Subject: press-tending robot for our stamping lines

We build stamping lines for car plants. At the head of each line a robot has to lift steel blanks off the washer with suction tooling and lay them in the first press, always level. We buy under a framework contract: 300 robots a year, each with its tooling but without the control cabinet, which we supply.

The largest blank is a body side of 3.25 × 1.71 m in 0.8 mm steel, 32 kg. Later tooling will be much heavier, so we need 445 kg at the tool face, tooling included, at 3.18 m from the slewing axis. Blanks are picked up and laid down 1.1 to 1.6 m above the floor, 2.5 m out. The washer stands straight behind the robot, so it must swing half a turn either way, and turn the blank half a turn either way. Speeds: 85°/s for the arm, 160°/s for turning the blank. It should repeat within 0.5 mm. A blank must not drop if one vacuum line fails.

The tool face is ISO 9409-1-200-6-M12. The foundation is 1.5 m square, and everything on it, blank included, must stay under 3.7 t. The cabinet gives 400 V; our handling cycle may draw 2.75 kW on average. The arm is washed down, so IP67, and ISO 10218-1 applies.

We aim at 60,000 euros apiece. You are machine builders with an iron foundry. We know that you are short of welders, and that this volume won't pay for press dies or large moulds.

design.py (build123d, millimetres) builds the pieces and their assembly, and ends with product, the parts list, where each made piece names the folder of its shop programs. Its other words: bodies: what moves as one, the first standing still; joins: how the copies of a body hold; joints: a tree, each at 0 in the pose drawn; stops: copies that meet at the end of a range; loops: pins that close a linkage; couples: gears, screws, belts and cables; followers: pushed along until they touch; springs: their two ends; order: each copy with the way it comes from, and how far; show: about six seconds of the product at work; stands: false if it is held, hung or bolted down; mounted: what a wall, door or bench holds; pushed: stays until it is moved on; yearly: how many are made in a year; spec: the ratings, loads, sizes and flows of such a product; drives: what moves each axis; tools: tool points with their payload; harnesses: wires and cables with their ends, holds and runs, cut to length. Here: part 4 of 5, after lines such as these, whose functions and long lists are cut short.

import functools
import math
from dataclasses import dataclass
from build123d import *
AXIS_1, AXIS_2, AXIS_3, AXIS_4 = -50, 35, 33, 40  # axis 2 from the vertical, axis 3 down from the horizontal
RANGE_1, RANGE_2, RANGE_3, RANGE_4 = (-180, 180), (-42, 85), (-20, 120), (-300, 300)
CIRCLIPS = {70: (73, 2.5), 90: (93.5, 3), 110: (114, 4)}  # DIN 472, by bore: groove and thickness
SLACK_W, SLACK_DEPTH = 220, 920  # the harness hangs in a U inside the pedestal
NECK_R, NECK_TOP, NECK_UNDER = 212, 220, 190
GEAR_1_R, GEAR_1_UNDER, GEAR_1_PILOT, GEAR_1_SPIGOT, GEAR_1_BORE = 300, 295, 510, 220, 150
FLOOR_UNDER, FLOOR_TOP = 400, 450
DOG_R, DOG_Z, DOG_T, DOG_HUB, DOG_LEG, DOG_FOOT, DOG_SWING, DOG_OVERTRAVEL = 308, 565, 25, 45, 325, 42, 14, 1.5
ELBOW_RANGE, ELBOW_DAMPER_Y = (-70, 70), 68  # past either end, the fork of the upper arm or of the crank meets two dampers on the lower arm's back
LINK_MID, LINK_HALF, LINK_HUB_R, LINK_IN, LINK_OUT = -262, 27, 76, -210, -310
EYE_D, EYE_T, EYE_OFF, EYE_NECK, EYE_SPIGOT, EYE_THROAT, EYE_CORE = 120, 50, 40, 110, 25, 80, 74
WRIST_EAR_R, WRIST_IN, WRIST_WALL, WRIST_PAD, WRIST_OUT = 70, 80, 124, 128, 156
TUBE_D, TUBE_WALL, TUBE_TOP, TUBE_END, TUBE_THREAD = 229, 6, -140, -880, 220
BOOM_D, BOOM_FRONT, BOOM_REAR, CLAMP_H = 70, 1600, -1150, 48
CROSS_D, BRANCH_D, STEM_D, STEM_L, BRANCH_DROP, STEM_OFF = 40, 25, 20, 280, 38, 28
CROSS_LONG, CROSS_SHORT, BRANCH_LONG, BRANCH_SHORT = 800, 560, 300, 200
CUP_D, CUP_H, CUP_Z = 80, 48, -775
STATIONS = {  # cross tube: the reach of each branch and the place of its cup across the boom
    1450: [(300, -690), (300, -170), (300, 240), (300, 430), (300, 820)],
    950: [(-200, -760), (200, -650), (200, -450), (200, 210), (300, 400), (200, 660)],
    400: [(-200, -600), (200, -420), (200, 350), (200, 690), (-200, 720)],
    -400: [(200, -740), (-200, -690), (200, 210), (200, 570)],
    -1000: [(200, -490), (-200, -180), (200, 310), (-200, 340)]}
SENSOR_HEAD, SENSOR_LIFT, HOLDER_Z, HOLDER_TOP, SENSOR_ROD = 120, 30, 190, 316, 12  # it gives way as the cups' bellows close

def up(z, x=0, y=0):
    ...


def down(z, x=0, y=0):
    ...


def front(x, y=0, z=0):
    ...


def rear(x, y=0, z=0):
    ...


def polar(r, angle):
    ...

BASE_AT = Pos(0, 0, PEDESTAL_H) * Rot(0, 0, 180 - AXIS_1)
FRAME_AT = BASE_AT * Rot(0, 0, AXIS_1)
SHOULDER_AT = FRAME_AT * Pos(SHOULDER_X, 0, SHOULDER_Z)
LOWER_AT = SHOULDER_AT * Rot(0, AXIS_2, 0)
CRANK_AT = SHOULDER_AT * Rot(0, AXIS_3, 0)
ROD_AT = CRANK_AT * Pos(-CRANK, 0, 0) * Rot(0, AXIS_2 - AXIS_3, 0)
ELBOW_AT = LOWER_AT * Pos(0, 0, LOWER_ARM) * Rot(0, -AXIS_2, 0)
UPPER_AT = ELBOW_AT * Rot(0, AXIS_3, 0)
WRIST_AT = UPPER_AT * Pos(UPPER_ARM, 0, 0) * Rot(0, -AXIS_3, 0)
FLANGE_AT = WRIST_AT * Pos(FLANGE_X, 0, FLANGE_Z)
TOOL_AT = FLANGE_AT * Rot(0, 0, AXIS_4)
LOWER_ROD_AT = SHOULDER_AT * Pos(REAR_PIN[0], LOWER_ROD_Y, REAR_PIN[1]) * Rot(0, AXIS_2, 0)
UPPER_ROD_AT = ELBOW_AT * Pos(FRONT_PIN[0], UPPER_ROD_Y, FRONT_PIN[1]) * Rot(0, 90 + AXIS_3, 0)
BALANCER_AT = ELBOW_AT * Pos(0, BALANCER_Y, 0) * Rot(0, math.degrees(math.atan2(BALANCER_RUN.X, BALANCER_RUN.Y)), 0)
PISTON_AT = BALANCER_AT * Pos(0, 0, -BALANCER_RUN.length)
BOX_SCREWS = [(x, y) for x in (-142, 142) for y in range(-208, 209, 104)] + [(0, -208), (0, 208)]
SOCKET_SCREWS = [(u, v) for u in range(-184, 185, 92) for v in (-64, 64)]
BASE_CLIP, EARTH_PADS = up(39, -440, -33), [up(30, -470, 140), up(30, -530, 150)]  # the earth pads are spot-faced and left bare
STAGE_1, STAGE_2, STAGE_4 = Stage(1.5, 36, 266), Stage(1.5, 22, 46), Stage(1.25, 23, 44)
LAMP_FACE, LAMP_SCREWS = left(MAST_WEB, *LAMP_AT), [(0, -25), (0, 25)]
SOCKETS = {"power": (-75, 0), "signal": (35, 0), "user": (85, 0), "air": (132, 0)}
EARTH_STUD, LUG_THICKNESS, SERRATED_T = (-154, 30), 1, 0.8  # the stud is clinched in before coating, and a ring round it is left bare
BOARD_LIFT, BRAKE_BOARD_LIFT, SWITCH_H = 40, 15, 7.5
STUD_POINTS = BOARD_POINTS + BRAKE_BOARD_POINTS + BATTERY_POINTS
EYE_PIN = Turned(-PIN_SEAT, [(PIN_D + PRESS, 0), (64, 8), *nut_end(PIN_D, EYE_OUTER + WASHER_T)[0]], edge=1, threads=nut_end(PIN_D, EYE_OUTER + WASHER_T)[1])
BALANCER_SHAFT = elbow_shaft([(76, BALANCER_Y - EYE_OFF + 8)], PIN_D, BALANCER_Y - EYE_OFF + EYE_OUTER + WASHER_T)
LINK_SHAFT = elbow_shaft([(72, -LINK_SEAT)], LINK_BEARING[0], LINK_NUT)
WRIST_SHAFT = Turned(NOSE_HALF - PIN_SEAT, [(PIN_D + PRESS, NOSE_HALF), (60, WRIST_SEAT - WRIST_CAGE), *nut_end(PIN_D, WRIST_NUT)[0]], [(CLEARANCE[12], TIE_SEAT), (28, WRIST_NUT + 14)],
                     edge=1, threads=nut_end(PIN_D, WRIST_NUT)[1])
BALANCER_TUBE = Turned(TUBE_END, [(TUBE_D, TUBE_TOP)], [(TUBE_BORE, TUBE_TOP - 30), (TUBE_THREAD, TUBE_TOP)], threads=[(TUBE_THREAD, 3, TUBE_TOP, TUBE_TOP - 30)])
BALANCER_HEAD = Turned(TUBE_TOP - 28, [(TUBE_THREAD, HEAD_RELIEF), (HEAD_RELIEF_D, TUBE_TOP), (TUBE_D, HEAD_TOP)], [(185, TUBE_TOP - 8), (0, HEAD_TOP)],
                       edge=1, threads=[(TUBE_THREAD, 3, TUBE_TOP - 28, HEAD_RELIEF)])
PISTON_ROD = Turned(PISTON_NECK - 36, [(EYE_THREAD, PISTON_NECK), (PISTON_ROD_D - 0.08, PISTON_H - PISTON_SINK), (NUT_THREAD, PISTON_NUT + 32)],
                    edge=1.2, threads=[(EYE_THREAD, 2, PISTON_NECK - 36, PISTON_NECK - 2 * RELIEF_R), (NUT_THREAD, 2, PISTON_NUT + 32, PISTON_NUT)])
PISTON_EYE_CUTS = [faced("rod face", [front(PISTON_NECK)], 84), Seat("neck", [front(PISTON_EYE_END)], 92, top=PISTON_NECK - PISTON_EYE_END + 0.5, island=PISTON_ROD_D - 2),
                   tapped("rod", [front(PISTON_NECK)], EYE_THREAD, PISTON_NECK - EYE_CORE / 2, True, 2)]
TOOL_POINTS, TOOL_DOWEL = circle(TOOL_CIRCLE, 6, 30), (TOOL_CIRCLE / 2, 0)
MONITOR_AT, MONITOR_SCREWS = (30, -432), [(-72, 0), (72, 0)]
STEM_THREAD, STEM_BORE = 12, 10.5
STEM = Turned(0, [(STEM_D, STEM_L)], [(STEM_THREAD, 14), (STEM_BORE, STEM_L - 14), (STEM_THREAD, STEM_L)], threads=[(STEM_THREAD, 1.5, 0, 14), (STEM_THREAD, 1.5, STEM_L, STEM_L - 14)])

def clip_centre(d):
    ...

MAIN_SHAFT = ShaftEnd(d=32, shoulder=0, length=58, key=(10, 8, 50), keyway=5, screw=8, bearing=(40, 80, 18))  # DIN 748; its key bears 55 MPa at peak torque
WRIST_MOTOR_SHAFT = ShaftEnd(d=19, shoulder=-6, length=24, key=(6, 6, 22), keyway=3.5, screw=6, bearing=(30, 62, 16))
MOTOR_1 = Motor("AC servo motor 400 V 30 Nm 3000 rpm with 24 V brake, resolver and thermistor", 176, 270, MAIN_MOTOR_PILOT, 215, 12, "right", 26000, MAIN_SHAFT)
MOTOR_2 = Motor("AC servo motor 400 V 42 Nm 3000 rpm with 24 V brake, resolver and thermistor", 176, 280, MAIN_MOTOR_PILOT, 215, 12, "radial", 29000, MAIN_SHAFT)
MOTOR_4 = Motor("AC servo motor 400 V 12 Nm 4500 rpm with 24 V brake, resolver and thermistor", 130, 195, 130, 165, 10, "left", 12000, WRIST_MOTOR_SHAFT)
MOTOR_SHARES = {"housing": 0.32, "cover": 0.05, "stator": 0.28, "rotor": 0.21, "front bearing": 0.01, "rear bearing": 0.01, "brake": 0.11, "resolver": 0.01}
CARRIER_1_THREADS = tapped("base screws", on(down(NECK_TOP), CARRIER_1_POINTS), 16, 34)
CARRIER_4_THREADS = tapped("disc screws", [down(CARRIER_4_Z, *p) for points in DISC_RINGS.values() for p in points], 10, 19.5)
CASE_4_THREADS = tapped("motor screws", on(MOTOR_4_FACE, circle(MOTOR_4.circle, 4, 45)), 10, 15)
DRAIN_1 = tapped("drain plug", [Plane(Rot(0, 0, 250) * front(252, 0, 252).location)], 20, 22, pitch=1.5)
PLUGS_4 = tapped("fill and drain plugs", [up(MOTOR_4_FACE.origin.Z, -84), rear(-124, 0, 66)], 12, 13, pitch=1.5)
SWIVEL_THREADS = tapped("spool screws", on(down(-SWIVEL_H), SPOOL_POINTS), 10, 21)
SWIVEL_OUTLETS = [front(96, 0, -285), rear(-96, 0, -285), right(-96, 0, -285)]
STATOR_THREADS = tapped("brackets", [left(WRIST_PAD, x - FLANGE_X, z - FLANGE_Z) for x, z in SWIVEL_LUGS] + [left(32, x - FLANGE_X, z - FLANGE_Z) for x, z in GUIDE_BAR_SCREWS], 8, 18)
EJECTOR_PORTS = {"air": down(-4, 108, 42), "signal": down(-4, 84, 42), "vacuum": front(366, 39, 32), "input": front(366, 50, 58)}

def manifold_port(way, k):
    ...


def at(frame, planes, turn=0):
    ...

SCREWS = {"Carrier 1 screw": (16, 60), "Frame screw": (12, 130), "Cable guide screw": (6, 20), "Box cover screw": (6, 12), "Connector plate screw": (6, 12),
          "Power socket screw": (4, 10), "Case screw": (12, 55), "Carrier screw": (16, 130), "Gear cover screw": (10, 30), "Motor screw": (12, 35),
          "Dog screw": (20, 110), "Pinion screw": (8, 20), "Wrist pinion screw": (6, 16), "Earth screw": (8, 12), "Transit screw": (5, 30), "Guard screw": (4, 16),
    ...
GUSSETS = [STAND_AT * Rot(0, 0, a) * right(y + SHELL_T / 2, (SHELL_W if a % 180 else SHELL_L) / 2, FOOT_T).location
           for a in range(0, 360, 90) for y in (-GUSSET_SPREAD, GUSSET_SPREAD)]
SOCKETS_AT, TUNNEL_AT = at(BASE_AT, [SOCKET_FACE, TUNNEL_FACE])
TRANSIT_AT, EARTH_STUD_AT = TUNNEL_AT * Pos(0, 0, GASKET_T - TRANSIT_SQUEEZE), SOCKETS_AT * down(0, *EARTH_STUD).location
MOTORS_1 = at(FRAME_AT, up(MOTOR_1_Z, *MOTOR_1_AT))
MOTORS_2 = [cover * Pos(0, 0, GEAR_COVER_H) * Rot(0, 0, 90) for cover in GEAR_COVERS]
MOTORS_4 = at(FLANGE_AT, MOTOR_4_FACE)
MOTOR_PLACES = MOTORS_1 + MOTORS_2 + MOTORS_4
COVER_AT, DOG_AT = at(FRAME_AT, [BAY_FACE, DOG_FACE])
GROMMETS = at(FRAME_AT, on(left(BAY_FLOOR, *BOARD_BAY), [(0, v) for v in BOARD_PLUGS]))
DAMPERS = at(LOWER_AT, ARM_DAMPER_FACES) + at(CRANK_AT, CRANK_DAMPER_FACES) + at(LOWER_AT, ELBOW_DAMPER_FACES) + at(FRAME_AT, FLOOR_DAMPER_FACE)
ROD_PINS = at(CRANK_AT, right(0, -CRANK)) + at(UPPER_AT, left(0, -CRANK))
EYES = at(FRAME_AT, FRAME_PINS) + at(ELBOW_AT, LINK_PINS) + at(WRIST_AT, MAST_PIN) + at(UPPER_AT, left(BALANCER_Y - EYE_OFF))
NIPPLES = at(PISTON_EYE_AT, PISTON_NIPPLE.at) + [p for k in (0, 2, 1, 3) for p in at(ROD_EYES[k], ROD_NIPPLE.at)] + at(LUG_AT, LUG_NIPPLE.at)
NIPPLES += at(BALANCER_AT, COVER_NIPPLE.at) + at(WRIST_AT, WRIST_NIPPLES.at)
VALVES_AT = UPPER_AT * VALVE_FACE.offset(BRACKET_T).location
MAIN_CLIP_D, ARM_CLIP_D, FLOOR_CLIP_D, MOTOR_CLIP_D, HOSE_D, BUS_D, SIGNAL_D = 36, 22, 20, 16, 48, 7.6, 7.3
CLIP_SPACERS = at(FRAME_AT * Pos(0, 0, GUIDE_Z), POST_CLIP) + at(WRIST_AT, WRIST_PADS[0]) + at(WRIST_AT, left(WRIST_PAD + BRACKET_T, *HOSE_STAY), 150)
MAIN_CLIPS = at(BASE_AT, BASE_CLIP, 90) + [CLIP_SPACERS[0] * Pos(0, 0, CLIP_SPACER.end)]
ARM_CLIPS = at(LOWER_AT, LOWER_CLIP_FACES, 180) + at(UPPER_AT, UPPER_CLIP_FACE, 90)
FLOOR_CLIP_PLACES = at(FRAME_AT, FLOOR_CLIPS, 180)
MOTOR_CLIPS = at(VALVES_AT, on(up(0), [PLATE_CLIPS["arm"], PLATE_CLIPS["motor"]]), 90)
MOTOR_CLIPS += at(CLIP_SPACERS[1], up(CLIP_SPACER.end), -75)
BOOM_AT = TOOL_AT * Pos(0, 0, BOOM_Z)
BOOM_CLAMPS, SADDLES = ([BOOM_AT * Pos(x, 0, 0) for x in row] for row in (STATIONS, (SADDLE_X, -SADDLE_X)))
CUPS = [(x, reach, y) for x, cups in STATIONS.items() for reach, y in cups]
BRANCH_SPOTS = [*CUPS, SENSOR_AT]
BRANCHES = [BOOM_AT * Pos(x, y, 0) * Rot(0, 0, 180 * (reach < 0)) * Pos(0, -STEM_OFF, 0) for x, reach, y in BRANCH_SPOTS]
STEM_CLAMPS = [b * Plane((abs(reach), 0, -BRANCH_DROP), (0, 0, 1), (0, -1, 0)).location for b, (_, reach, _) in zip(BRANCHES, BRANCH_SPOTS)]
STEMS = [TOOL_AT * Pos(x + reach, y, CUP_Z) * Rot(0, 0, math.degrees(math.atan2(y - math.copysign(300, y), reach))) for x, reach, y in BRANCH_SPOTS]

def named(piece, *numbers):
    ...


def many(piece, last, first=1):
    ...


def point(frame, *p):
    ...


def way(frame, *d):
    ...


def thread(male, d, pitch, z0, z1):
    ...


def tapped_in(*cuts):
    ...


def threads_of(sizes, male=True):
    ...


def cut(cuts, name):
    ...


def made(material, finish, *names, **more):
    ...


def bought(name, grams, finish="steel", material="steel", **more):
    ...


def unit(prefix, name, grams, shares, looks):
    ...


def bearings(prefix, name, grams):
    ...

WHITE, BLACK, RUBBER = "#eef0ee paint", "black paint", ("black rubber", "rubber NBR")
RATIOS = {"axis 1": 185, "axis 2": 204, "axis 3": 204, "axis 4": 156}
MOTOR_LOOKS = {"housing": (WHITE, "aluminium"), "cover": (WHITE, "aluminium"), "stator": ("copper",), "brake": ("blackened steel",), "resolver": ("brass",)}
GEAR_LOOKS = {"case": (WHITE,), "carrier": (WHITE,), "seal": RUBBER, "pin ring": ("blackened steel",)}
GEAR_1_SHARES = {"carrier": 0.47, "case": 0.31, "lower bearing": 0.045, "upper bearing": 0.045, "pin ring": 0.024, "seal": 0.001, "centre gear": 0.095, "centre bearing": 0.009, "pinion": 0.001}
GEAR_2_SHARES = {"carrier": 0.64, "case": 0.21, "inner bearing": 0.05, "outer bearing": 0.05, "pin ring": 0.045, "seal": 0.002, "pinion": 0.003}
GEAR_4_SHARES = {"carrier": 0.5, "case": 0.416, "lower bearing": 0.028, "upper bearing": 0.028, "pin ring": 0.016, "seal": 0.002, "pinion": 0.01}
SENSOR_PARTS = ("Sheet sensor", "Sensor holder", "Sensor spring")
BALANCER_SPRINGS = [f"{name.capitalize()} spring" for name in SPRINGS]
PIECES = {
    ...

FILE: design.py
    **made("alloy steel 42CrMo4", "steel", "Crank journal", "Rod pin"),
    **made("alloy steel 42CrMo4", "steel", "Eye pin", "Balancer pin", threads=threads_of(EYE_PIN)),
    **made("alloy steel 42CrMo4", "steel", "Wrist shaft", threads=threads_of(WRIST_SHAFT)),
    **made("alloy steel 42CrMo4", "steel", "Balancer shaft", threads=threads_of(BALANCER_SHAFT)),
    **made("alloy steel 42CrMo4", "steel", "Link shaft", threads=threads_of(LINK_SHAFT)),
    **made("structural steel S355", WHITE, "Rod eye", "Lower rod tube", "Upper rod tube", "Rod sleeve", "End cover", "Balancer lug"),
    **made("structural steel S355", WHITE, "Piston eye", threads=tapped_in(cut(PISTON_EYE_CUTS, "rod"))),
    **made("structural steel S355", WHITE, "Balancer tube", threads=threads_of(BALANCER_TUBE, False)),
    **made("structural steel S355", WHITE, "Balancer head", threads=threads_of(BALANCER_HEAD)),
    **made("alloy steel 42CrMo4", "chrome", "Piston rod", threads=threads_of(PISTON_ROD)),
    **made("spring steel", "blackened steel", *BALANCER_SPRINGS),
    **made("phosphor bronze", "bronze", "Guide ring"),
    **made("acetal (POM)", "black plastic", "Calibration cap", "Spring guide", "Button guard"),
    **made("TPU", "#d8d8d0 plastic", "Damper"),
    **made("rubber NBR", "black rubber", "Board gasket", "Box gasket", "Connector gasket"),
    **made("FR4", "green plastic", "Measurement board", "Brake board"),
    **made("aluminium 6061-T6", "aluminium", "Boom", "Cross tube", "Short cross tube", "Branch tube", "Long branch tube", "Boom clamp", "Boom clamp cap", "Branch clamp", "Adapter plate"),
    **made("aluminium 6061-T6", BLACK, "Stem clamp", "Adapter spool"),
    **made("aluminium 6061-T6", BLACK, "Stem", threads=threads_of(STEM, False)),
    **made("steel C45", "steel", "Cone spacer"),
    **{name: {"bought": f"ISO4762 M{d}x{length}"} for name, (d, length) in SCREWS.items()},
    "Foot bolt": {"bought": "ISO4017 M24x150", "finish": "blackened steel"}, "Foot washer": {"bought": "ISO7089 M24"}, "Spool washer": {"bought": "ISO7089 M10"},
    "Counterweight bolt": {"bought": "ISO4017 M20x80"}, "Counterweight washer": {"bought": "ISO7089 M20"}, "Tool dowel": {"bought": "ISO2338 12x28"}, "Boom dowel": {"bought": "ISO2338 12x50"},
    "Tool diamond pin": bought("hardened diamond locating pin 12x28, shank r6, head f7", 21), "Boom diamond pin": bought("hardened diamond locating pin 12x50, shank r6, head 11.95", 35),
    "Board stud": {"bought": "STUD M3x10"}, "Battery nut": {"bought": "ISO10511 M3"}, "Post nut": {"bought": "ISO7040 M8"}, "Wrist tie nut": {"bought": "ISO7040 M12"},
    "Head lock screw": {"bought": "ISO4026 M6x8"}, "Head plug": {"bought": "ISO4026 M12x12"}, "Earth stud": {"bought": "STUD M6x16"}, "Earth nut": {"bought": "ISO4032 M6"},
    **{name: bought(f"serrated lock washer DIN 6798 A {d + 0.4}", grams, "zinc steel") for name, d, grams in (("Earth washer", 8, 0.75), ("Earth stud washer", 6, 0.36))},
    **{f"{name} O ring": {"bought": f"ORING {size}", "material": "rubber NBR"} for name, size in (
        ("Base", "370x4"), ("Frame", "520x4"), ("Carrier", "240x4"), ("Spigot", "170x4"), ("Case", "317x4"), ("Wrist", "203x4"), ("Disc", "60x4"),
        ("Cable guide", "130x3"), ("Gear cover", "380x3"), ("Motor", "174x3"), ("Wrist motor", "124x3"), ("Link cap", "95x3"))},
    **{f"{name} circlip": bought(f"circlip DIN 472, {bore}x{t}", bore * t / 9, "blackened steel", "spring steel", flexible=t < 4) for name, (bore, (_, t)) in zip(("Guide", "Eye", "Rod"), CIRCLIPS.items())},
    **{name: bought("parallel key DIN 6885 A {}x{}x{}".format(*shaft.key), math.prod(shaft.key) / 132) for name, shaft in (("Key", MAIN_SHAFT), ("Wrist key", WRIST_MOTOR_SHAFT))},
    **unit("Motor 1", MOTOR_1.name, MOTOR_1.grams, MOTOR_SHARES, MOTOR_LOOKS),
    **unit("Arm motor", MOTOR_2.name, MOTOR_2.grams, MOTOR_SHARES, MOTOR_LOOKS),
    **unit("Wrist motor", MOTOR_4.name, MOTOR_4.grams, MOTOR_SHARES, MOTOR_LOOKS),
    **unit("Gearbox 1", f"hollow cycloidal reducer 4900 Nm, ratio {RATIOS['axis 1']}", 230000, GEAR_1_SHARES, GEAR_LOOKS),
    **unit("Arm gearbox", f"cycloidal reducer 7000 Nm, ratio {RATIOS['axis 2']}", 75000, GEAR_2_SHARES, GEAR_LOOKS),
    **unit("Wrist gearbox", f"cycloidal reducer 1600 Nm, ratio {RATIOS['axis 4']}", 28000, GEAR_4_SHARES, GEAR_LOOKS),
    **bearings("Eye bearing", "spherical roller bearing 22210", 600), **bearings("Rod bearing", "sealed spherical roller bearing BS2-2212", 1300),
    **bearings("Crank bearing", "sealed spherical roller bearing BS2-2216", 2400), **bearings("Elbow bearing", "taper roller bearing 32014", 850),
    **bearings("Link bearing", "taper roller bearing 32012", 600), **bearings("Wrist bearing", "taper roller bearing 32010", 380),
    **{name: bought(f"radial shaft seal {size}", 30, *RUBBER) for name, size in (
        ("Cable guide seal", "130x150x10"), ("Inner elbow seal", "85x100x9"), ("Outer elbow seal", "85x110x12"), ("Link seal", "72x90x10"), ("Wrist seal", "60x72x8"),
        ("Eye seal", "65x80x8"))},
    **{name: bought(f"rubber-lined P clip DIN 3016, {d} mm", 1.5 * d, "zinc steel") for name, d in (
        ("Main clip", MAIN_CLIP_D), ("Arm clip", ARM_CLIP_D), ("Floor clip", FLOOR_CLIP_D), ("Motor clip", MOTOR_CLIP_D), ("Hose clip", HOSE_D))},
    "Wrist cap": bought("sealing end cap VK 80x10", 35, "#dfe2e0 plastic", "rubber NBR"),
    "Support washer": bought("support washer DIN 988 S 50x62x3", 25), "Dog shim": bought("shim ring DIN 988 60x75x1", 12),
    "Rod wiper": bought("metal-cased wiper seal 50x70x8", 25, *RUBBER),
    "Eye nut": bought("lock nut KM10 with sealing ring", 190, "zinc steel", threads=[thread(False, 50, 1.5, 0, 11)]),
    "Eye nut seal": bought("lock nut KM10 with sealing ring", 10, *RUBBER),
    "Grease nipple": bought("grease nipple DIN 71412 A M6", 3, "zinc steel", threads=[thread(True, 6, 1, 0, -5.5)]),
    "Piston band": bought("split piston guide ring 217x212x15", 30, "#3a3a3a plastic", "TPU", flexible=True),
    "Wrist nut": bought("lock nut KM10", 140, threads=[thread(False, 50, 1.5, 0, 11)]),
    "Link nut": bought("lock nut KM12", 170, threads=[thread(False, 60, 2, 0, 11)]),
    "Piston nut": bought("hexagon nut M36x2", 370, threads=[thread(False, 36, 2, 0, 29)]),
    "Oil plug": bought("oil plug M20x1.5 with hexagon socket and sealing coat", 42, "blackened steel", threads=[thread(True, 20, 1.5, 0, -20)]),
    "Wrist oil plug": bought("oil plug M12x1.5 with hexagon socket and sealing coat", 9, "blackened steel", threads=[thread(True, 12, 1.5, 0, -12)]),
    "Power socket": bought("heavy-duty bulkhead connector 24 B, 24 poles 690 V 40 A and a leading earth contact on its shell, with flange gasket", 320, "grey paint", "aluminium"),
    **{name: bought(f"M23 bulkhead socket with O-ring, {poles} poles", 70, "nickel", "brass", threads=[thread(True, 25, 1.5, 0, -20)]) for name, poles in (("Signal socket", 12), ("User socket", 9))},
    "Air inlet": bought("push-in bulkhead fitting with O-ring, 12 mm", 70, "nickel", "brass", threads=[thread(True, 25, 1.5, 0, -20)]),
    "Socket nut": bought("bulkhead lock nut M25x1.5", 12, "nickel", "brass", threads=[thread(False, 25, 1.5, 0, 5)]),
    **{name: bought("split cable entry frame 24 B, IP67, with inserts for twelve lines and flange gasket", grams, *look)
       for name, grams, look in (("Cable transit", 150, ("black plastic", "PA6-GF30")), ("Transit gasket", 9, RUBBER))},
    "Bus grommet": bought("split grommet for one cable, 32 mm hole", 8, *RUBBER),
    "Grommet": bought("split grommet for two cables, 32 mm hole", 8, *RUBBER),
    "Button": bought("push button sealing boot with plunger, 12 mm", 2, "black rubber", "silicone"),
    "Battery": bought("lithium battery pack 3.6 V 7.2 Ah, primary cells with fuse", 65, "black plastic", "ABS"),
    **{f"{name} board spacer": bought(f"hexagon spacer M3x{n}, tapped at both ends", n / 5, "brass", "brass", threads=[thread(False, 3, 0.5, 0, 7), thread(False, 3, 0.5, n, n - 7)])
       for name, n in (("Short", BRAKE_BOARD_LIFT), ("Long", BOARD_LIFT))},
    "Lamp": bought("LED signal lamp 24 V 2 W", 160, "#303640 plastic", "PC"),
    "Ejector block": bought("valve terminal 24 V 8 W with four vacuum ejectors, non-return valves and vacuum switches, in two circuits", 3400, "black plastic", "aluminium"),
    **{f"Swivel {part}": bought("robot swivel, two-passage rotary union for vacuum with 4-way slip ring", grams, BLACK, "aluminium", threads=tapped_in(holes))
       for part, grams, holes in (("rotor", 12000, SWIVEL_THREADS), ("stator", 8500, STATOR_THREADS))},
    "Sheet monitor": bought("double sheet control unit 24 V 6 W", 600, "dark grey paint", "aluminium"),
    **{name: bought("double sheet sensor in a sprung 20 mm holder, compression spring 1.6x20x85", grams, "stainless steel") for name, grams in zip(SENSOR_PARTS, (1250, 200, 12))},
    "Manifold": bought("push-in vacuum manifold for two circuits, 4 x 12 mm and 8 x 8 mm self-sealing ports", 380, "aluminium", "aluminium"),
    "Suction cup": bought("bellows suction cup 80 mm with M12x1.5 nipple", 70, "#2338c8 plastic", "rubber NBR", threads=[thread(True, STEM_THREAD, 1.5, CUP_H, CUP_H + STEM_THREAD)]),
    "Stem fitting": bought("push-in elbow fitting M12x1.5, 8 mm, with vacuum saving insert that shuts an open cup", 25, "black plastic", "brass", threads=[thread(True, STEM_THREAD, 1.5, 0, -STEM_THREAD)]),
    **{name: bought(f"ribbed tube plug {d} mm", d * d / 240, "black plastic", "TPE") for name, d in (("Tube plug", BOOM_D), ("Cross tube plug", CROSS_D), ("Branch plug", BRANCH_D))},
    "Blank": bought("steel sheet blank 0.8 mm", 32000, "zinc steel", prop=True)}
for name, *holes in (("Gearbox 1 carrier", CARRIER_1_THREADS, DRAIN_1), ("Wrist gearbox carrier", CARRIER_4_THREADS), ("Wrist gearbox case", CASE_4_THREADS, PLUGS_4),
                     ("Motor 1 rotor", MAIN_SHAFT.thread), ("Arm motor rotor", MAIN_SHAFT.thread), ("Wrist motor rotor", WRIST_MOTOR_SHAFT.thread)):
    PIECES[name]["threads"] = tapped_in(*holes)
PIECES["Sensor spring"]["material"] = "spring steel"


def parts_of(prefix, shares, n=1, but=()):
    return [f"{prefix} {part}-{n}" for part in shares if part not in but]


EYE_PINS = ["Balancer pin-1", *many("Eye pin", 4)]  # the sixth eye is on the balancer shaft


def eye_stack(n):
    return EYE_PINS[n - 1:n] + [f"{piece}-{n}" for piece in ("Eye spacer", "Eye bearing inner", "Eye nut", "Eye nut seal")] + named("Support washer", n, n + 6)


def eye_rims(*numbers):
    return [copy for piece in ("Eye bearing outer", "Eye circlip", "Eye seal", "Grease nipple") for copy in named(piece, *numbers)]


def damper_set(n):
    return [named("Damper", n), named("Damper sleeve", 2 * n - 1, 2 * n), named("Damper screw", 2 * n - 1, 2 * n)]


def dampers(*numbers):
    return [copy for n in numbers for row in damper_set(n) for copy in row]


def ones(*pieces):
    return [f"{piece}-1" for piece in pieces]


def both(*pieces):
    return [f"{piece}-{n}" for piece in pieces for n in (1, 2)]


N_BRANCH, N_CUP, N_STATION = len(BRANCHES), len(CUPS), len(STATIONS)
CROSS_TUBES = many("Cross tube", 8) + both("Short cross tube")
BRANCH_TUBES = [f"{'Long branch' if abs(reach) == BRANCH_LONG else 'Branch'} tube-{sum(abs(r) == abs(reach) for _, r, _ in BRANCH_SPOTS[:k + 1])}"
                for k, (_, reach, _) in enumerate(BRANCH_SPOTS)]
DRIVES = [("axis 1", "frame", "Motor 1", "Gearbox 1", 1, MOTORS_1[0]), ("axis 2", "frame", "Arm motor", "Arm gearbox", 1, MOTORS_2[0]),
          ("axis 3", "frame", "Arm motor", "Arm gearbox", 2, MOTORS_2[1]), ("axis 4", "wrist", "Wrist motor", "Wrist gearbox", 1, MOTORS_4[0])]
MOVING = ("rotor", "carrier", "pinion", "centre gear", "centre bearing")
PINION_FIXINGS = [(f"Key-{n}", f"Pinion screw-{n}") for n in (1, 2, 3)] + [("Wrist key-1", "Wrist pinion screw-1")]
BODIES = {
    "base": ["Base-1"],
    "frame": ones("Frame", "Frame O ring", "Cable guide", "Cable post", "Damper block", "Board gasket", "Board cover", "Battery", "Brake board", "Measurement board", "Clip spacer")
    + ones("Post clip screw", "Post nut", "Cable guide O ring", "Bus grommet", "Dog shim", "Pin keeper", "Keeper screw") + both("Case O ring", "Gear cover O ring", "Battery nut", "Grommet") + many("Motor O ring", 3)
    + ones("Dog sleeve", "Dog screw", "Button guard") + both("Guard screw") + dampers(9) + many("Board stud", len(STUD_POINTS))
    + parts_of("Gearbox 1", GEAR_1_SHARES, 1, MOVING) + parts_of("Motor 1", MOTOR_SHARES, 1, MOVING)
    + [c for n in (1, 2) for c in parts_of("Arm gearbox", GEAR_2_SHARES, n, MOVING) + parts_of("Arm motor", MOTOR_SHARES, n, MOVING) + eye_stack(n)]
    + both("Gear cover", "Cable post screw", "Damper block screw", "Floor clip") + many("Frame screw", 24) + many("Cable guide screw", 3) + many("Case screw", 48)
    + many("Gear cover screw", 24) + many("Oil plug", 8) + many("Motor screw", 12) + many("Board cover screw", 6) + many("Button", 4) + many("Short board spacer", 4)
    + many("Long board spacer", 6) + many("Board screw", 10) + named("Main clip", 2) + named("Clip screw", 5, 6),
    "stop dog": ones("Stop dog"),
    "centre gear": ones("Gearbox 1 centre gear"),
    "lower arm": ones("Lower arm", "Arm gearbox carrier", "Carrier O ring", "Spigot O ring", "Crank bearing outer") + many("Carrier screw", 18) + named("Clip screw", 2, 3)
    + dampers(1, 2, 5, 6, 7, 8) + both("Elbow bearing outer", "Inner elbow seal", "Outer elbow seal", "Arm clip"),
    "crank": ones("Crank", "Crank journal", "Crank bearing inner", "Counterweight", "Rod pin", "Rod pin cap", "Rod pin screw", "Rod bearing inner")
    + ["Arm gearbox carrier-2", "Carrier O ring-2", "Spigot O ring-2"] + many("Carrier screw", 36, 19) + many("Counterweight bolt", 4) + many("Counterweight washer", 4)
    + dampers(3, 4),
    "parallel rod": ones("Parallel rod") + both("Rod bearing outer", "Rod circlip"),
    "upper arm": ones("Upper arm", "Balancer shaft", "Link shaft", "Link nut", "Valve plate", "Ejector block", "Hose clip", "Wrist tie screw", "Wrist tie nut") + eye_stack(6)
    + both("Elbow bushing", "Elbow bearing inner", "Link bearing inner", "Wrist shaft", "Cone spacer", "Wrist nut", "Valve plate screw") + many("Wrist bearing inner", 4)
    + ["Rod pin-2", "Rod pin cap-2", "Rod pin screw-2", "Rod bearing inner-2", "Arm clip-3", "Clip screw-4"] + both("Motor clip") + many("Short clip screw", 3) + many("Ejector screw", 4),
    "elbow link": ones("Elbow link", "Link spacer", "Link seal", "Link cap", "Link cap O ring") + both("Link bearing outer") + many("Link cap screw", 4) + eye_stack(3) + eye_stack(4),
    "lower rod": ones("Lower rod tube") + named("Rod eye", 1, 2) + eye_rims(2, 4),
    "upper rod": ones("Upper rod tube") + both("Rod sleeve") + named("Rod eye", 3, 4) + eye_rims(3, 5),
    "balancer": ones("Balancer tube", "Balancer head", "Balancer lug", "End cover", "Guide ring", "Guide circlip", "Head lock screw", "Spring guide", *BALANCER_SPRINGS)
    + both("Head plug") + eye_rims(6) + ["Rod wiper-1", "Grease nipple-7"],
    "piston": ones("Piston rod", "Piston", "Piston eye", "Piston nut", "Piston band") + eye_rims(1) + ["Spring guide-2"],
    "wrist": ones("Wrist housing", "Wrist O ring", "Wrist motor O ring", "Lamp", "Swivel stator", "Torque arm", "Guide bar", "Sheet monitor") + both("Wrist seal", "Wrist cap", "Lamp screw", "Monitor screw")
    + both("Wrist spacer", "Wrist oil plug") + named("Grease nipple", 8, 9)
    + parts_of("Wrist gearbox", GEAR_4_SHARES, 1, MOVING) + parts_of("Wrist motor", MOTOR_SHARES, 1, MOVING) + eye_stack(5) + many("Wrist bearing outer", 4)
    + many("Wrist gearbox screw", 18) + many("Wrist motor screw", 4) + many("Bracket screw", 6) + named("Hose clip", 2, 3) + named("Clip spacer", 2, 3)
    + both("Long clip screw") + ["Motor clip-3", "Short clip screw-4"],
    "tool": ones("Output disc", "Wrist gearbox carrier", "Disc O ring", "Swivel rotor", "Adapter spool", "Adapter plate", "Boom", "Sensor holder", "Blank")
    + ones("Tool dowel", "Boom dowel", "Boom diamond pin") + both("Tool diamond pin") + many("Spool washer", 6)
    + both("Tube plug", "Short cross tube") + many("Disc screw", 33) + many("Swivel screw", 6) + many("Spool screw", 6) + many("Saddle screw", 8) + many("Cross tube", 8)
    + many("Boom clamp", N_STATION) + many("Boom clamp cap", N_STATION + 4) + many("Boom clamp screw", 8 * N_STATION) + many("Manifold", N_STATION)
    + many("Cross tube plug", 2 * N_STATION) + many("Branch plug", 2 * N_BRANCH)
    + many("Manifold screw", 2 * N_STATION) + BRANCH_TUBES + many("Pinch screw", 3 * N_BRANCH)
    + [c for piece in ("Branch clamp", "Stem clamp", "Long pinch screw") for c in many(piece, N_BRANCH)] + [c for piece in ("Stem", "Suction cup", "Stem fitting") for c in many(piece, N_CUP)],
    "sheet sensor": ones("Sheet sensor", "Sensor spring"),
    **{f"{axis} rotor": [f"{motor} rotor-{n}", f"{gear} pinion-{n}", *fixings] for fixings, (axis, _, motor, gear, n, _) in zip(PINION_FIXINGS, DRIVES)}}
UP, DOWN, LEFT, RIGHT = [0, 0, 1], [0, 0, -1], way(FRAME_AT, 0, 1, 0), way(FRAME_AT, 0, -1, 0)


def hinge(name, fixed, moves, frame, axis=LEFT, **more):
    return {"name": name, "type": "hinge", "on": fixed, "moves": moves, "at": point(frame), "axis": axis, **more}


def travel(limits, pose):
    return [limit - pose for limit in limits]


# The controller keeps the two arms 20 to 160 degrees apart, and the upper arm within -20 to +120 of the horizontal.
ELBOW = AXIS_3 - AXIS_2
JOINTS = [
    hinge("axis 1", "base", "frame", FRAME_AT * Pos(0, 0, GEAR_1_UNDER), UP, range=travel(RANGE_1, AXIS_1)),
    hinge("axis 2", "frame", "lower arm", SHOULDER_AT, range=travel(RANGE_2, AXIS_2), after={"axis 3": RANGE_3[0] - RANGE_2[0] - ELBOW}),
    hinge("axis 3", "lower arm", "upper arm", ELBOW_AT, range=travel(ELBOW_RANGE, ELBOW), after={"axis 2": 50 - AXIS_2}),
    hinge("crank", "frame", "crank", SHOULDER_AT),
    hinge("crank pin", "crank", "parallel rod", ROD_AT),
    hinge("link pivot", "upper arm", "elbow link", ELBOW_AT * Pos(0, LINK_MID, 0)),
    hinge("lower rod pin", "frame", "lower rod", LOWER_ROD_AT),
    hinge("wrist pivot", "upper arm", "wrist", WRIST_AT),
    hinge("upper rod pin", "elbow link", "upper rod", UPPER_ROD_AT),
    hinge("balancer pin", "upper arm", "balancer", BALANCER_AT),
    {"name": "balancer stroke", "type": "slide", "on": "balancer", "moves": "piston", "at": point(BALANCER_AT, 0, 0, TUBE_END), "axis": way(BALANCER_AT, 0, 0, -1), "range": [-44, 234]},
    hinge("axis 4", "wrist", "tool", FLANGE_AT, UP, range=travel(RANGE_4, AXIS_4), after={"axis 3": -40}),
    {"name": "sensor lift", "type": "slide", "on": "tool", "moves": "sheet sensor", "at": point(STEMS[-1], 0, 0, HOLDER_Z), "axis": UP, "range": [0, SENSOR_LIFT]},
    hinge("stop dog", "frame", "stop dog", DOG_AT * Pos(0, 0, DOG_T / 2), way(DOG_AT), range=[-DOG_SWING, DOG_SWING]),
    hinge("centre gear", "base", "centre gear", FRAME_AT * Pos(0, 0, FLOOR_UNDER), UP),
    *[hinge(f"{axis} rotor", body, f"{axis} rotor", place, way(place)) for axis, body, _, _, _, place in DRIVES]]
LOOPS = [{"between": pair, "at": point(place, 0, 0, lift), "axis": LEFT} for pair, place, lift in (
    (["parallel rod", "upper arm"], ROD_PINS[1], 0), (["lower rod", "elbow link"], EYES[3], EYE_OFF), (["upper rod", "wrist"], EYES[4], EYE_OFF), (["piston", "frame"], EYES[0], EYE_OFF))]
CENTRE_GEAR_RATIO = RATIOS["axis 1"] * STAGE_1.pinion / STAGE_1.wheel + 1
COUPLES = [{"follows": "centre gear", "drive": "axis 1", "ratio": CENTRE_GEAR_RATIO, "between": ones("Gearbox 1 centre gear", "Gearbox 1 case"), "unit": True},
           {"follows": "axis 1 rotor", "drive": "centre gear", "ratio": -RATIOS["axis 1"] / CENTRE_GEAR_RATIO, "between": ones("Gearbox 1 pinion", "Gearbox 1 centre gear"), "unit": True},
           *[{"follows": f"{axis} rotor", "drive": axis.replace("axis 3", "crank"), "ratio": RATIOS[axis] * (3 - 2 * n), "between": [f"{gear} pinion-{n}", f"{gear} carrier-{n}"], "unit": True}
             for axis, _, _, gear, n, _ in DRIVES[1:]]]


def joins(how, a, b):
    a, b = ([x] if isinstance(x, str) else x for x in (a, b))
    return [[p, b[k * len(b) // len(a)], how] for k, p in enumerate(a)]


EYE_HOUSINGS = ["Piston eye-1", *named("Rod eye", 1, 3, 2, 4), "Balancer lug-1"]
JOINS = [
    *joins("weld", both("Pedestal shell") + many("Gusset", 8), "Foot plate-1"), *joins("weld", both("Pedestal shell"), "Top plate-1"),  # all MAG
    *joins("weld", named("Gusset", 1, 2, 3, 8, 4, 5, 6, 7), both("Pedestal shell")),
    *joins("weld", many("Rod eye", 4), ones("Lower rod tube", "Upper rod tube")), *joins("weld", both("Rod sleeve"), "Upper rod tube-1"),
    *joins("weld", ones("End cover", "Balancer lug", "Pedestal shell"), ["Balancer tube-1", "Balancer head-1", "Pedestal shell-2"]),
    *joins("press", ones("Stop pin", "Calibration cap", "Cable guide seal", "Crank journal", "Crank bearing inner", "Link seal", "Tool diamond pin"),
           ones("Base", "Calibration shaft", "Gearbox 1 carrier", "Crank", "Crank journal", "Elbow link", "Output disc")),
    *joins("press", EYE_PINS, ones("Frame", "Frame", "Elbow link", "Elbow link", "Wrist housing")),
    *joins("press", many("Eye bearing outer", 6), EYE_HOUSINGS), *joins("press", many("Eye seal", 6), EYE_HOUSINGS), *joins("press", "Rod wiper-1", "End cover-1"),
    *[[f"{gear} pinion-{n}", f"{motor} rotor-{n}", "press"] for _, _, motor, gear, n, _ in DRIVES],
    *joins("press", both("Rod bearing outer"), "Parallel rod-1"), *joins("press", both("Rod pin"), ones("Crank", "Upper arm")),
    *joins("press", both("Elbow bearing outer", "Inner elbow seal", "Outer elbow seal"), "Lower arm-1"), *joins("press", both("Link bearing outer"), "Elbow link-1"),
    *joins("press", both("Wrist shaft"), "Upper arm-1"), *joins("press", both("Wrist seal", "Wrist cap") + many("Wrist bearing outer", 4), "Wrist housing-1"),
    *joins("press", many("Button", 4) + many("Board stud", len(STUD_POINTS)), "Board cover-1"), *joins("press", ["Bus grommet-1", *both("Grommet")], "Frame-1"),
    *joins("press", "Earth stud-1", "Connector plate-1"), *joins("press", ["Tool diamond pin-2", *ones("Tool dowel", "Boom dowel", "Boom diamond pin")], "Adapter spool-1"),
    *joins("press", both("Tube plug"), "Boom-1"), *joins("press", many("Cross tube plug", 2 * N_STATION), CROSS_TUBES), *joins("press", many("Branch plug", 2 * N_BRANCH), BRANCH_TUBES),
    *joins("snap", many("Eye circlip", 6), EYE_HOUSINGS), *joins("snap", both("Rod circlip"), "Parallel rod-1"), *joins("snap", ones("Guide circlip", "Piston band"), ones("End cover", "Piston")),
    *joins("clamp", many("Boom clamp cap", N_STATION + 2), "Boom-1"), *joins("clamp", CROSS_TUBES, many("Boom clamp cap", N_STATION)),
    *joins("clamp", many("Branch clamp", N_BRANCH), [CROSS_TUBES[2 * list(STATIONS).index(x) + (y < 0)] for x, _, y in BRANCH_SPOTS]),
    *joins("clamp", many("Branch clamp", N_BRANCH), BRANCH_TUBES), *joins("clamp", many("Stem clamp", N_BRANCH), BRANCH_TUBES),
    *joins("clamp", many("Stem clamp", N_BRANCH), many("Stem", N_CUP) + ones("Sensor holder"))]


def put(names, direction=None, far=60):
    step = {"put": [names] if isinstance(names, str) else names}
    return {**step, "from": direction, "travel": far} if direction else step


def lead(names, frame, *moves):
    return {"put": names, "path": [[round(v * math.hypot(*m), 3) for v in way(frame, *m)] for m in moves]}


def in_turn(direction, far, *steps):
    return [put(names, direction, far) for names in steps]


def group(name, *steps):
    return {"group": name, "steps": list(steps)}


def rings(prefix, n):
    return [f"{prefix} inner-{n}", f"{prefix} outer-{n}"]


def motor_steps(k, cord, bolts):
    """The rear cover goes on last: until then an anvil backs the shaft, so that seating the pinion loads no bearing."""
    axis, _, motor, gear, n, place = DRIVES[k]
    return [group(f"{axis} motor", put(parts_of(motor, MOTOR_SHARES, n, ["cover"])), put(PINION_FIXINGS[k][0], way(place, 1, 0, 0), 20),
                  *in_turn(way(place, 0, 0, -1), 80, f"{gear} pinion-{n}", PINION_FIXINGS[k][1]), put(f"{motor} cover-{n}", way(place))),
            put(cord, way(place), 500), put(f"@{axis} motor", way(place), 500), put(bolts, way(place), 520)]


def shoulder_steps(n, out):
    return [group(f"arm gearbox {n}", put(parts_of("Arm gearbox", GEAR_2_SHARES, n, ["pinion"])), put([f"{name} O ring-{n}" for name in ("Carrier", "Spigot", "Case")], [-v for v in out], 80)),
            *in_turn(out, 220, f"@arm gearbox {n}", many("Case screw", 24 * n, 24 * n - 23), many("Carrier screw", 18 * n, 18 * n - 17), f"Gear cover O ring-{n}", f"Gear cover-{n}",
                     many("Gear cover screw", 12 * n, 12 * n - 11), many("Oil plug", 3 * n, 3 * n - 2)), *motor_steps(n, f"Motor O ring-{n + 1}", many("Motor screw", 4 * n + 4, 4 * n + 1))]


def damper_steps(*numbers):
    return [step for n in numbers for step in in_turn(way(DAMPERS[n - 1]), 80, *damper_set(n))]


def pin_steps(n):
    return in_turn(way(EYES[n - 1]), 130, *EYE_PINS[n - 1:n], f"Eye spacer-{n}", f"Support washer-{n}")


def nut_steps(*numbers):
    return [step for n in numbers for step in in_turn(way(EYES[n - 1]), 60, f"Support washer-{n + 6}", [f"Eye nut-{n}", f"Eye nut seal-{n}"])]


def eye_steps(n):
    return [*in_turn(way(EYES[n - 1]), 60, f"Eye seal-{n}", rings("Eye bearing", n), f"Eye circlip-{n}"), put(f"Grease nipple-{n}", way(NIPPLES[n - 1]), 20)]


def rod_group(name, frame, first, *eyes, sleeves=()):
    ends = (way(frame, 0, 0, -1), way(frame))
    return group(name, put(f"{name.capitalize()} tube-1"), *[put(copy, out, 140) for copy, out in zip(sleeves, ends)],
                 *[put(f"Rod eye-{first + k}", out) for k, out in enumerate(ends)], *[step for n in eyes for step in eye_steps(n)])


def branch_steps(k):
    n, branch, holder = k + 1, BRANCHES[k], STEM_CLAMPS[k]
    stem = [put(f"Stem-{n}", DOWN), put(f"Suction cup-{n}", DOWN), put(f"Stem fitting-{n}", UP)] if n <= N_CUP else [put(ones(*SENSOR_PARTS), DOWN)]
    return [group(f"branch {n}", put(BRANCH_TUBES[k]), put(f"Stem clamp-{n}", way(branch, 1, 0, 0)), put(f"Pinch screw-{N_BRANCH + n}", UP), *stem,
                  put(f"Pinch screw-{2 * N_BRANCH + n}", way(holder, 0, 1, 0)), put(f"Branch clamp-{n}", way(branch, -1, 0, 0)), put(f"Pinch screw-{n}", way(branch, 0, 1, 0)),
                  put(f"Branch plug-{2 * n - 1}", way(branch, 1, 0, 0)), put(f"Branch plug-{2 * n}", way(branch, -1, 0, 0))),
            put(f"@branch {n}", way(BOOM_AT, 0, BRANCH_SPOTS[k][2], 0), 950 - abs(BRANCH_SPOTS[k][2])), put(f"Long pinch screw-{n}", way(branch, 1, 0, 0))]


BEHIND, ABOVE_ARM = way(SOCKETS_AT), way(VALVES_AT)
ORDER = [
    put("Foot plate-1"), *in_turn(UP, 100, *both("Pedestal shell")), *[put(f"Gusset-{k + 1}", way(g, 1, 0, 0), 260) for k, g in enumerate(GUSSETS)], put("Top plate-1", UP), put(both("Guide sleeve"), UP),
    group("connectors", put("Connector plate-1"), *in_turn(BEHIND, 60, "Earth stud-1", ones("Power socket", "Air inlet", "Signal socket", "User socket"), many("Power socket screw", 4)),
          *in_turn(way(EARTH_STUD_AT), 60, many("Socket nut", 3), "Earth stud washer-1", "Earth nut-1")),
    group("gearbox 1", put(parts_of("Gearbox 1", GEAR_1_SHARES, 1, ["pinion"])), put("Frame O ring-1", UP), put("Base O ring-1", DOWN), put("Cable guide seal-1", DOWN),
          put("Oil plug-9", way(*at(BASE_AT, DRAIN_1.at)))),
    group("base", put("Base-1"), put(ones("Calibration block", "Stop pin"), UP, 100)),
    group("foot", put("Frame-1"), *in_turn(DOWN, 240, "@gearbox 1", many("Frame screw", 24), "@base"), put(many("Carrier 1 screw", 18), DOWN, 270)),
    put("@foot", UP), *in_turn(UP, 150, many("Foot washer", 8), many("Foot bolt", 8)), put("Calibration shaft-1", UP, 30), put("Calibration cap-1", UP, 35),
    *in_turn(way(DOG_AT), 80, "Dog shim-1", "Stop dog-1", "Dog sleeve-1", "Dog screw-1"), *damper_steps(9),
    *in_turn(UP, 250, both("Earth washer"), [*both("Earth screw"), "Oil plug-7", "Oil plug-8", "Cable guide O ring-1"]),
    *in_turn(UP, 250, "Cable guide-1", many("Cable guide screw", 3), "Cable post-1", both("Cable post screw"), ["Main clip-1", *both("Floor clip")], named("Clip screw", 1, 5, 6)),
    *in_turn(way(CLIP_SPACERS[0]), 100, "Clip spacer-1", "Main clip-2", "Post clip screw-1"), put("Post nut-1", way(CLIP_SPACERS[0], 0, 0, -1)),
    *in_turn(BEHIND, 120, "Connector gasket-1", "@connectors", many("Connector plate screw", len(SOCKET_SCREWS))),
    *pin_steps(1), *in_turn(RIGHT, 60, "Pin keeper-1", "Keeper screw-1"),
    group("crank", put("Crank-1"), put("Crank journal-1", LEFT), *damper_steps(3, 4)),
    group("lower arm", put("Lower arm-1"), *damper_steps(1, 2, 5, 6, 7, 8),
          put("Inner elbow seal-1", LEFT), put("Inner elbow seal-2", RIGHT), put(rings("Crank bearing", 1), RIGHT), put("@crank", RIGHT, 60)),
    *motor_steps(0, "Motor O ring-1", many("Motor screw", 4)), put("@lower arm", way(FRAME_AT, 5, 0, 2), 1200), *shoulder_steps(1, LEFT), *shoulder_steps(2, RIGHT),
    group("upper arm", put("Upper arm-1"),
          *in_turn(ABOVE_ARM, 140, "Valve plate-1", both("Valve plate screw"), "Ejector block-1", many("Ejector screw", 4), ["Hose clip-1", *both("Motor clip")], many("Short clip screw", 3))),

    put("@upper arm", way(LOWER_AT), 300),
    *[step for n, out, shaft in ((1, LEFT, "Balancer shaft-1"), (2, RIGHT, "Link shaft-1"))
      for step in in_turn(out, 220, f"Elbow bushing-{n}", rings("Elbow bearing", n), shaft, f"Outer elbow seal-{n}")],
    group("parallel rod", put("Parallel rod-1"), *in_turn(LEFT, 60, rings("Rod bearing", 1), rings("Rod bearing", 2), both("Rod circlip"))), put("@parallel rod", way(CRANK_AT, -4, 0, 2), 400),
    put("Rod pin-1", LEFT, 180), *[lead([copy], FRAME_AT, (0, -110, 0), (0, 0, 200)) for copy in ones("Rod pin cap", "Rod pin screw")],
    put("Rod pin-2", RIGHT, 180), *in_turn(LEFT, 110, "Rod pin cap-2", "Rod pin screw-2"),
    put("Counterweight-1", way(CRANK_AT, -1, 0, 0), 200),
    *[lead(many(piece, n + 1, n), CRANK_AT, (85, 0, 0), (0, y, 0)) for piece in ("Counterweight washer", "Counterweight bolt") for n, y in ((1, -400), (3, 400))],
    group("wrist gearbox", put(parts_of("Wrist gearbox", GEAR_4_SHARES, 1, ["pinion"])), put("Wrist O ring-1", UP, 100), put("Disc O ring-1", DOWN),
          *[put(f"Wrist oil plug-{n}", way(place)) for n, place in enumerate(at(FLANGE_AT, PLUGS_4.at), 1)]),
    group("output disc", put("Output disc-1"), put("Tool diamond pin-1", DOWN)),
    group("wrist", put("Wrist housing-1"), put(named("Grease nipple", 8, 9), way(NIPPLES[7]), 20),
          *in_turn(DOWN, 100, "@wrist gearbox", many("Wrist gearbox screw", 18), "@output disc", many("Disc screw", 33)),
          *motor_steps(3, "Wrist motor O ring-1", many("Wrist motor screw", 4)), *in_turn(LEFT, 280, "Lamp-1", both("Lamp screw")), *pin_steps(5)),
    put("@wrist", way(UPPER_AT, 1, 0, 0), 200),
    *[step for n, out in ((1, LEFT), (2, RIGHT)) for step in in_turn(
        out, 150, f"Wrist shaft-{n}", f"Wrist seal-{n}", rings("Wrist bearing", 2 * n - 1), f"Wrist spacer-{n}", f"Cone spacer-{n}", rings("Wrist bearing", 2 * n), f"Wrist nut-{n}")],
    put("Wrist tie screw-1", LEFT, 320), *in_turn(RIGHT, 60, "Wrist tie nut-1", "Wrist cap-2"), put("Wrist cap-1", LEFT),
    rod_group("upper rod", UPPER_ROD_AT, 3, 3, 5, sleeves=both("Rod sleeve")), put("@upper rod", RIGHT, 100), group("link", put("Elbow link-1"), put("Link seal-1", LEFT), *pin_steps(3), *pin_steps(4)),
    *in_turn(RIGHT, 130, "@link", rings("Link bearing", 1), "Link spacer-1", rings("Link bearing", 2), "Link nut-1", "Link cap O ring-1", "Link cap-1", many("Link cap screw", 4)),
    *pin_steps(2), rod_group("lower rod", LOWER_ROD_AT, 1, 2, 4), put("@lower rod", RIGHT, 100), *nut_steps(2, 3, 4, 5),
    group("head", put("Balancer head-1"), *in_turn(way(BALANCER_AT), 60, "Balancer lug-1", both("Head plug")), *eye_steps(6)),
    group("piston rod", put("Piston rod-1"), put("Piston eye-1", way(PISTON_AT, 0, 0, -1)), *eye_steps(1)),
    group("piston", put("Piston-1"), put("Piston band-1", way(PISTON_AT), 30)),
    # A press holds the piston down on the springs while its nut goes on.
    group("balancer", put("Balancer tube-1"), *in_turn(way(BALANCER_AT, 0, 0, -1), 800, "End cover-1", "Guide ring-1", "Rod wiper-1", "Guide circlip-1", "Grease nipple-7", "@piston rod"),
          *in_turn(way(BALANCER_AT), 800, "Spring guide-1", *ones(*BALANCER_SPRINGS), "Spring guide-2", "@piston", "Piston nut-1", "@head"), put("Head lock screw-1", way(BALANCER_AT, -1, 0, 0))),
    *pin_steps(6), put("@balancer", LEFT, 200), *nut_steps(1, 6),
    group("boards", put("Board cover-1"), *in_turn(LEFT, 60, many("Board stud", len(STUD_POINTS)), many("Button", 4), "Button guard-1", both("Guard screw")), *in_turn(
        RIGHT, 60, "Battery-1", both("Battery nut"), many("Short board spacer", 4), "Brake board-1", many("Board screw", 4),
        many("Long board spacer", 6), "Measurement board-1", many("Board screw", 10, 5))),
    *in_turn(LEFT, 130, ["Bus grommet-1", *both("Grommet")], "Damper block-1", both("Damper block screw"), "Board gasket-1", "@boards", many("Board cover screw", 6)),
    # The arms' clips are closed round the harness on the bench, and come in with it through the cable mouths and the fork.
    lead(["Arm clip-1"], LOWER_AT, (0, 0, -200), (-350, 0, 0)), lead(["Arm clip-2"], LOWER_AT, (0, 0, 240), (300, 0, 0)), put("Arm clip-3", way(UPPER_AT, 0, 0, -1), 320),
    put(named("Clip screw", 2, 3), RIGHT, 220), put("Clip screw-4", LEFT, 140),
    *[lead([copy], BASE_AT, (-5, 0, 0), (0, 0, 190)) for copy in ones("Transit gasket", "Cable transit")], lead(many("Transit screw", 4), BASE_AT, (-35, 0, 0), (0, 0, 190)),
    *[lead([copy], BASE_AT, (0, 0, 8), (-350, 0, 0)) for copy in ones("Box gasket", "Box cover")],
    put(many("Box cover screw", len(BOX_SCREWS)), UP, 40),
    put(ones("Swivel rotor", "Swivel stator"), DOWN), *[lead([f"Swivel screw-{k + 1}"], TOOL_AT, (0, 0, -47), (3 * x, 3 * y, 0)) for k, (x, y) in enumerate(TOOL_POINTS)],
    *in_turn(LEFT, 140, "Guide bar-1", named("Bracket screw", 5, 6), "Torque arm-1", many("Bracket screw", 4), "Sheet monitor-1", both("Monitor screw"),
             named("Clip spacer", 2, 3), named("Hose clip", 2, 3), "Motor clip-3", [*both("Long clip screw"), "Short clip screw-4"]),
    group("spool", put("Adapter spool-1"), put(["Tool dowel-1", "Tool diamond pin-2"], UP), put(ones("Boom dowel", "Boom diamond pin"), DOWN)),
    group("tooling", put("Boom-1"), put("Tube plug-1", way(BOOM_AT, 1, 0, 0)), put("Tube plug-2", way(BOOM_AT, -1, 0, 0)),
          *in_turn(UP, 100, many("Boom clamp", N_STATION) + many("Boom clamp cap", N_STATION + 4, N_STATION + 3), many("Manifold", N_STATION), many("Manifold screw", 2 * N_STATION)),
          *in_turn(DOWN, 100, CROSS_TUBES, many("Boom clamp cap", N_STATION), many("Boom clamp screw", 8 * N_STATION)),
          *in_turn(UP, 100, "Adapter plate-1", "@spool"), *in_turn(DOWN, 120, many("Boom clamp cap", N_STATION + 2, N_STATION + 1), many("Saddle screw", 8))),
    *in_turn(DOWN, 130, "@tooling", many("Spool washer", 6), many("Spool screw", 6)),
    *[step for k in sorted(range(N_BRANCH), key=lambda k: abs((BOOM_AT.inverse() * BRANCHES[k]).position.Y)) for step in branch_steps(k)],
    *[put(many("Cross tube plug", 2 * N_STATION)[k::2], way(BOOM_AT, 0, side, 0)) for k, side in enumerate((1, -1))], put("Blank-1", DOWN)]

# Supplies, all from the controller's cabinet through the base's sockets; its stop circuit cuts the drives and lets the brakes fall in.
#   400 V, three phases, from one drive for each motor: 17, 24, 24 and 10 A without end under full load, each by its own screened cable from the power socket,
#   which also earths each motor; its leading earth contact bonds its shell and the base, and a wire from the base bonds the connector plate
#   24 V, 0.3 A for the measurement board, which makes 5 V and 3 V, and 24 V, 2.8 A for the brakes: by the bus cable to J1
#   24 V, 0.8 A for the valve terminal, the sheet monitor and the lamp: by the user cables;  3.6 V from the battery to J5, on which the board goes on counting turns
# Each resolver and each winding's thermistor is read by the measurement board, and each brake is fed through the brake board (J4),
# both by that motor's signal cable from J2 (axes 1 and 2, 20 ways) or J3 (axes 3 and 4, 22 ways, so that the two can't be swapped).
# The sheet sensor reaches its monitor through the swivel's slip ring, and the monitor an input of the valve terminal.
BRAKE_AMPS, MOTOR_CABLES = 0.7, [(17, 4, 9.9), (24, 6, 11.4), (24, 6, 11.4), (10, 1.5, 7.2)]  # amps, mm2, diameter
LINK_NETS = ["BRAKE_24V", "BRAKE_0V", "RELEASE", "BRAKE1", "BRAKE2", "BRAKE3", "BRAKE4"]
BUS_NETS = ["+24V", "GND", "BUS_A", "BUS_B", *LINK_NETS[:3]]
LINK_PLUG_X, BATTERY_PLUG_X = 8, -16
COLOURS = ["white", "brown", "green", "yellow", "grey", "pink", "blue", "red", "black", "violet"]
# Pins and colours to IEC 61076-2: supply, return, signals. The M23 power insert has its earth contact at 3.
M12_CORES, M23_CORES = {1: "brown", 3: "blue", 4: "black", 2: "white"}, {1: "brown", 2: "black", 4: "grey", 3: "green-yellow"}
MOTORS = list(zip((MOTOR_1, MOTOR_2, MOTOR_2, MOTOR_4), MOTOR_PLACES, ("Motor 1 housing-1", *both("Arm motor housing"), "Wrist motor housing-1")))


def motor_nets(n):
    return [f"EXCITE{n}", "GND", f"SIN{n}", "MID", f"COS{n}", "MID", f"PTC{n}", "GND", f"BRAKE{n}", "BRAKE_0V"]


def end(copy, by, frame, plane, **more):
    place = frame * plane.location
    return {"on": copy, "by": by, "at": point(place), "out": way(place), "row": way(place, 1, 0, 0), **more}


def angled(motor, place):
    """The arm motors' plugs lead their cables back along the motor."""
    return {"exit": way(place, 0, 0, -1)} if motor is MOTOR_2 else {}


def base_end(copy, by, socket, depth):
    return end("Connector plate-1", by, SOCKETS_AT, down(-depth, *SOCKETS[socket]), drawn=copy)


def earth_end(n):
    return {**end(f"Earth screw-{n}", "ring M8", BASE_AT, rear(*EARTH_PADS[n - 1].offset(SERRATED_T).origin)), "row": UP}


def board_end(ref, board="Measurement board-1", **more):
    return {"board": board, "ref": ref, **more}


def clips(piece, places, d):
    return {f"{piece} {n}": {"by": f"{piece}-{n}", "at": point(p, *clip_centre(d)), "along": way(p, 0, 1, 0)} for n, p in enumerate(places, 1)}


def led(frame, *points):
    return [point(frame, *p) for p in points]


def tied(*via):
    return {"via": list(via), "cover": "ties"}


def cable(kind, d, a, b, nets=(), amps=(), first=1, pins=None, alike=False):
    """Its cores take the pins from first on at a, or the same pins as at b."""
    pins = pins or dict(enumerate(COLOURS, 1))
    cores = [[net, str(pin if alike else first + k), str(pin), colour, load] for k, (net, (pin, colour), load) in enumerate(zip(nets, pins.items(), amps))]
    return {"kind": kind, "d": d, "from": a, "to": b, **({"cores": cores} if cores else {})}


def single(name, kind, d, a, b, length, points=(), nets=(), amps=()):
    return {"name": name, "ends": {"a": a, "b": b}, "runs": [["a", length, *points, "b"]], "cables": [cable(kind, d, "a", "b", nets, amps)]}


def manifold_end(n, plane):
    return end(f"Manifold-{n}", "fitting", BOOM_CLAMPS[n - 1] * Pos(0, 0, CLAMP_H), plane)


def vacuum_hoses(circuit, y):
    """One circuit's hoses along the boom: from the swivel to the nearest manifolds, and on from manifold to manifold."""
    ahead, astern, *outlets = [Plane(Pos(0, y) * plane.location) for plane in (MANIFOLD_FRONT, MANIFOLD_REAR, *SWIVEL_OUTLETS[:2])]
    swivel = [end("Swivel rotor-1", "fitting", TOOL_AT, outlet) for outlet in outlets]
    legs = [(swivel[0], manifold_end(3, astern)), (swivel[1], manifold_end(4, ahead)), *[(manifold_end(n + 1, ahead), manifold_end(n, astern)) for n in (1, 2, 4)]]
    return [single(f"Vacuum hose {circuit}{k}", "black PU hose 12x9", 12, a, b, round(math.dist(a["at"], b["at"]) + 12)) for k, (a, b) in enumerate(legs, 1)]


def cup_hose(k):
    """From the manifold in an arch over the clamps to the cup's stem; the hoses of one side fan out without crossing."""
    x, reach, y = CUPS[k]
    fan = sorted((c for c in STATIONS[x] if c[1] * y > 0), key=lambda c: c[0] / abs(c[1]))
    port = manifold_port(math.copysign(1, y), fan.index((reach, y)) + (4 - len(fan)) * (reach > 0))
    a, b = manifold_end(list(STATIONS).index(x) + 1, port), end(f"Stem fitting-{k + 1}", "fitting", STEMS[k], rear(-22, 0, CUP_H + STEM_L + 20))
    span = math.dist(a["at"], b["at"])
    crown = (Vector(a["at"]) + Vector(b["at"])) / 2 + (Vector(a["out"]) + Vector(b["out"]) + Vector(UP)) * span / 8
    return single(f"Cup hose {k + 1}", "black PU hose 8x6", 8, a, b, round(1.02 * (math.dist(a["at"], crown) + math.dist(crown, b["at"]))), led(Pos(), crown))


USER_NETS, USER_AMPS = ["USER_24V", "USER_0V", "FIELD_A", "FIELD_B"], (0.7, 0.7, 0.05, 0.05)
SENSOR_NETS, SENSOR_AMPS = ["COIL_A", "COIL_B", "PICKUP_A", "PICKUP_B"], (0.2, 0.2, 0.01, 0.01)
MANIFOLD_FRONT, MANIFOLD_REAR = front(44, 0, 12), rear(-44, 0, 12)
MONITOR_PLUGS = [up(MONITOR_AT[1] + 44, MONITOR_AT[0] + 45, WRIST_PAD + 36), down(MONITOR_AT[1] - 44, MONITOR_AT[0], WRIST_PAD + 36)]
# The jackets end inside the grommets; the cores lie in a loop in the bay, so that the boards are plugged in front of it.
SERVICE_LOOP, LOOP_R = 190, 21
SIGNAL_AMPS, BUS_AMPS = [0.02] * 8 + [BRAKE_AMPS] * 2, (0.3, 0.3, 0.05, 0.05, BRAKE_AMPS, 4 * BRAKE_AMPS, 4 * BRAKE_AMPS)
BAY_WAYS = dict(zip(("J1", "J2", "J3"), GROMMETS))
BAY_CORES = {"J1": (0.5, BUS_NETS, BUS_AMPS), **{f"J{k + 1}": (0.25, motor_nets(2 * k - 1) + motor_nets(2 * k), 2 * SIGNAL_AMPS) for k in (1, 2)}}
# The harness is clipped untwisted at the zero of axis 1. From the bottom of its U, 1.47 m of it rise along the axis and take the twist: 122 degrees a metre.
SLACK = [(-300, 0, 54), (-244, 0, 18), (-SLACK_W, 0, -60), (-SLACK_W, 0, -SLACK_DEPTH / 2),
         *[(x - SLACK_W / 2, 0, z - SLACK_DEPTH) for x, z in (polar(SLACK_W / 2, a) for a in range(180, 361, 45))], *[(0, 0, z) for z in (-SLACK_DEPTH / 2, 0, NECK_TOP, FLOOR_UNDER)]]
MAIN_HARNESS = {
    "name": "Robot harness", "after": "Grommet-1",
    "ends": {"power": base_end("Power socket-1", "heavy-duty 24", "power", 22), "signal": base_end("Signal socket-1", "M23 12", "signal", 16),
             "user": base_end("User socket-1", "M23 9", "user", 16), "air": base_end("Air inlet-1", "fitting", "air", 16),
             "earth": earth_end(1),
             **{ref: board_end(ref, fitted_in_place=True) for ref in BAY_WAYS},
             **{f"{ref} strip": {"by": "strip", "body": "frame", "at": point(place, 0, 0, 6), "along": way(place)} for ref, place in BAY_WAYS.items()},
             **{f"motor {n}": end(copy, "M23 6", place, motor.socket(0), amps=30, mm2=6, **angled(motor, place)) for n, (motor, place, copy) in enumerate(MOTORS, 1)},
             **{f"resolver {n}": end(copy, "M17 10", place, motor.socket(1), **angled(motor, place)) for n, (motor, place, copy) in enumerate(MOTORS, 1)},
             "valves": end("Ejector block-1", "M12 4", VALVES_AT, EJECTOR_PORTS["signal"]), "ejectors": end("Ejector block-1", "fitting", VALVES_AT, EJECTOR_PORTS["air"]),
             "lamp": end("Lamp-1", "M8 3", WRIST_AT, LAMP_FACE.offset(70))},
    "holds": {**clips("Main clip", MAIN_CLIPS, MAIN_CLIP_D), **clips("Arm clip", ARM_CLIPS, ARM_CLIP_D), **clips("Floor clip", FLOOR_CLIP_PLACES, FLOOR_CLIP_D),
              **clips("Motor clip", MOTOR_CLIPS, MOTOR_CLIP_D),
              "braid end": {"at": point(TUNNEL_AT, 0, 0, -45), "along": way(TUNNEL_AT, 0, 0, -1)}},  # the lines pass the transit bare
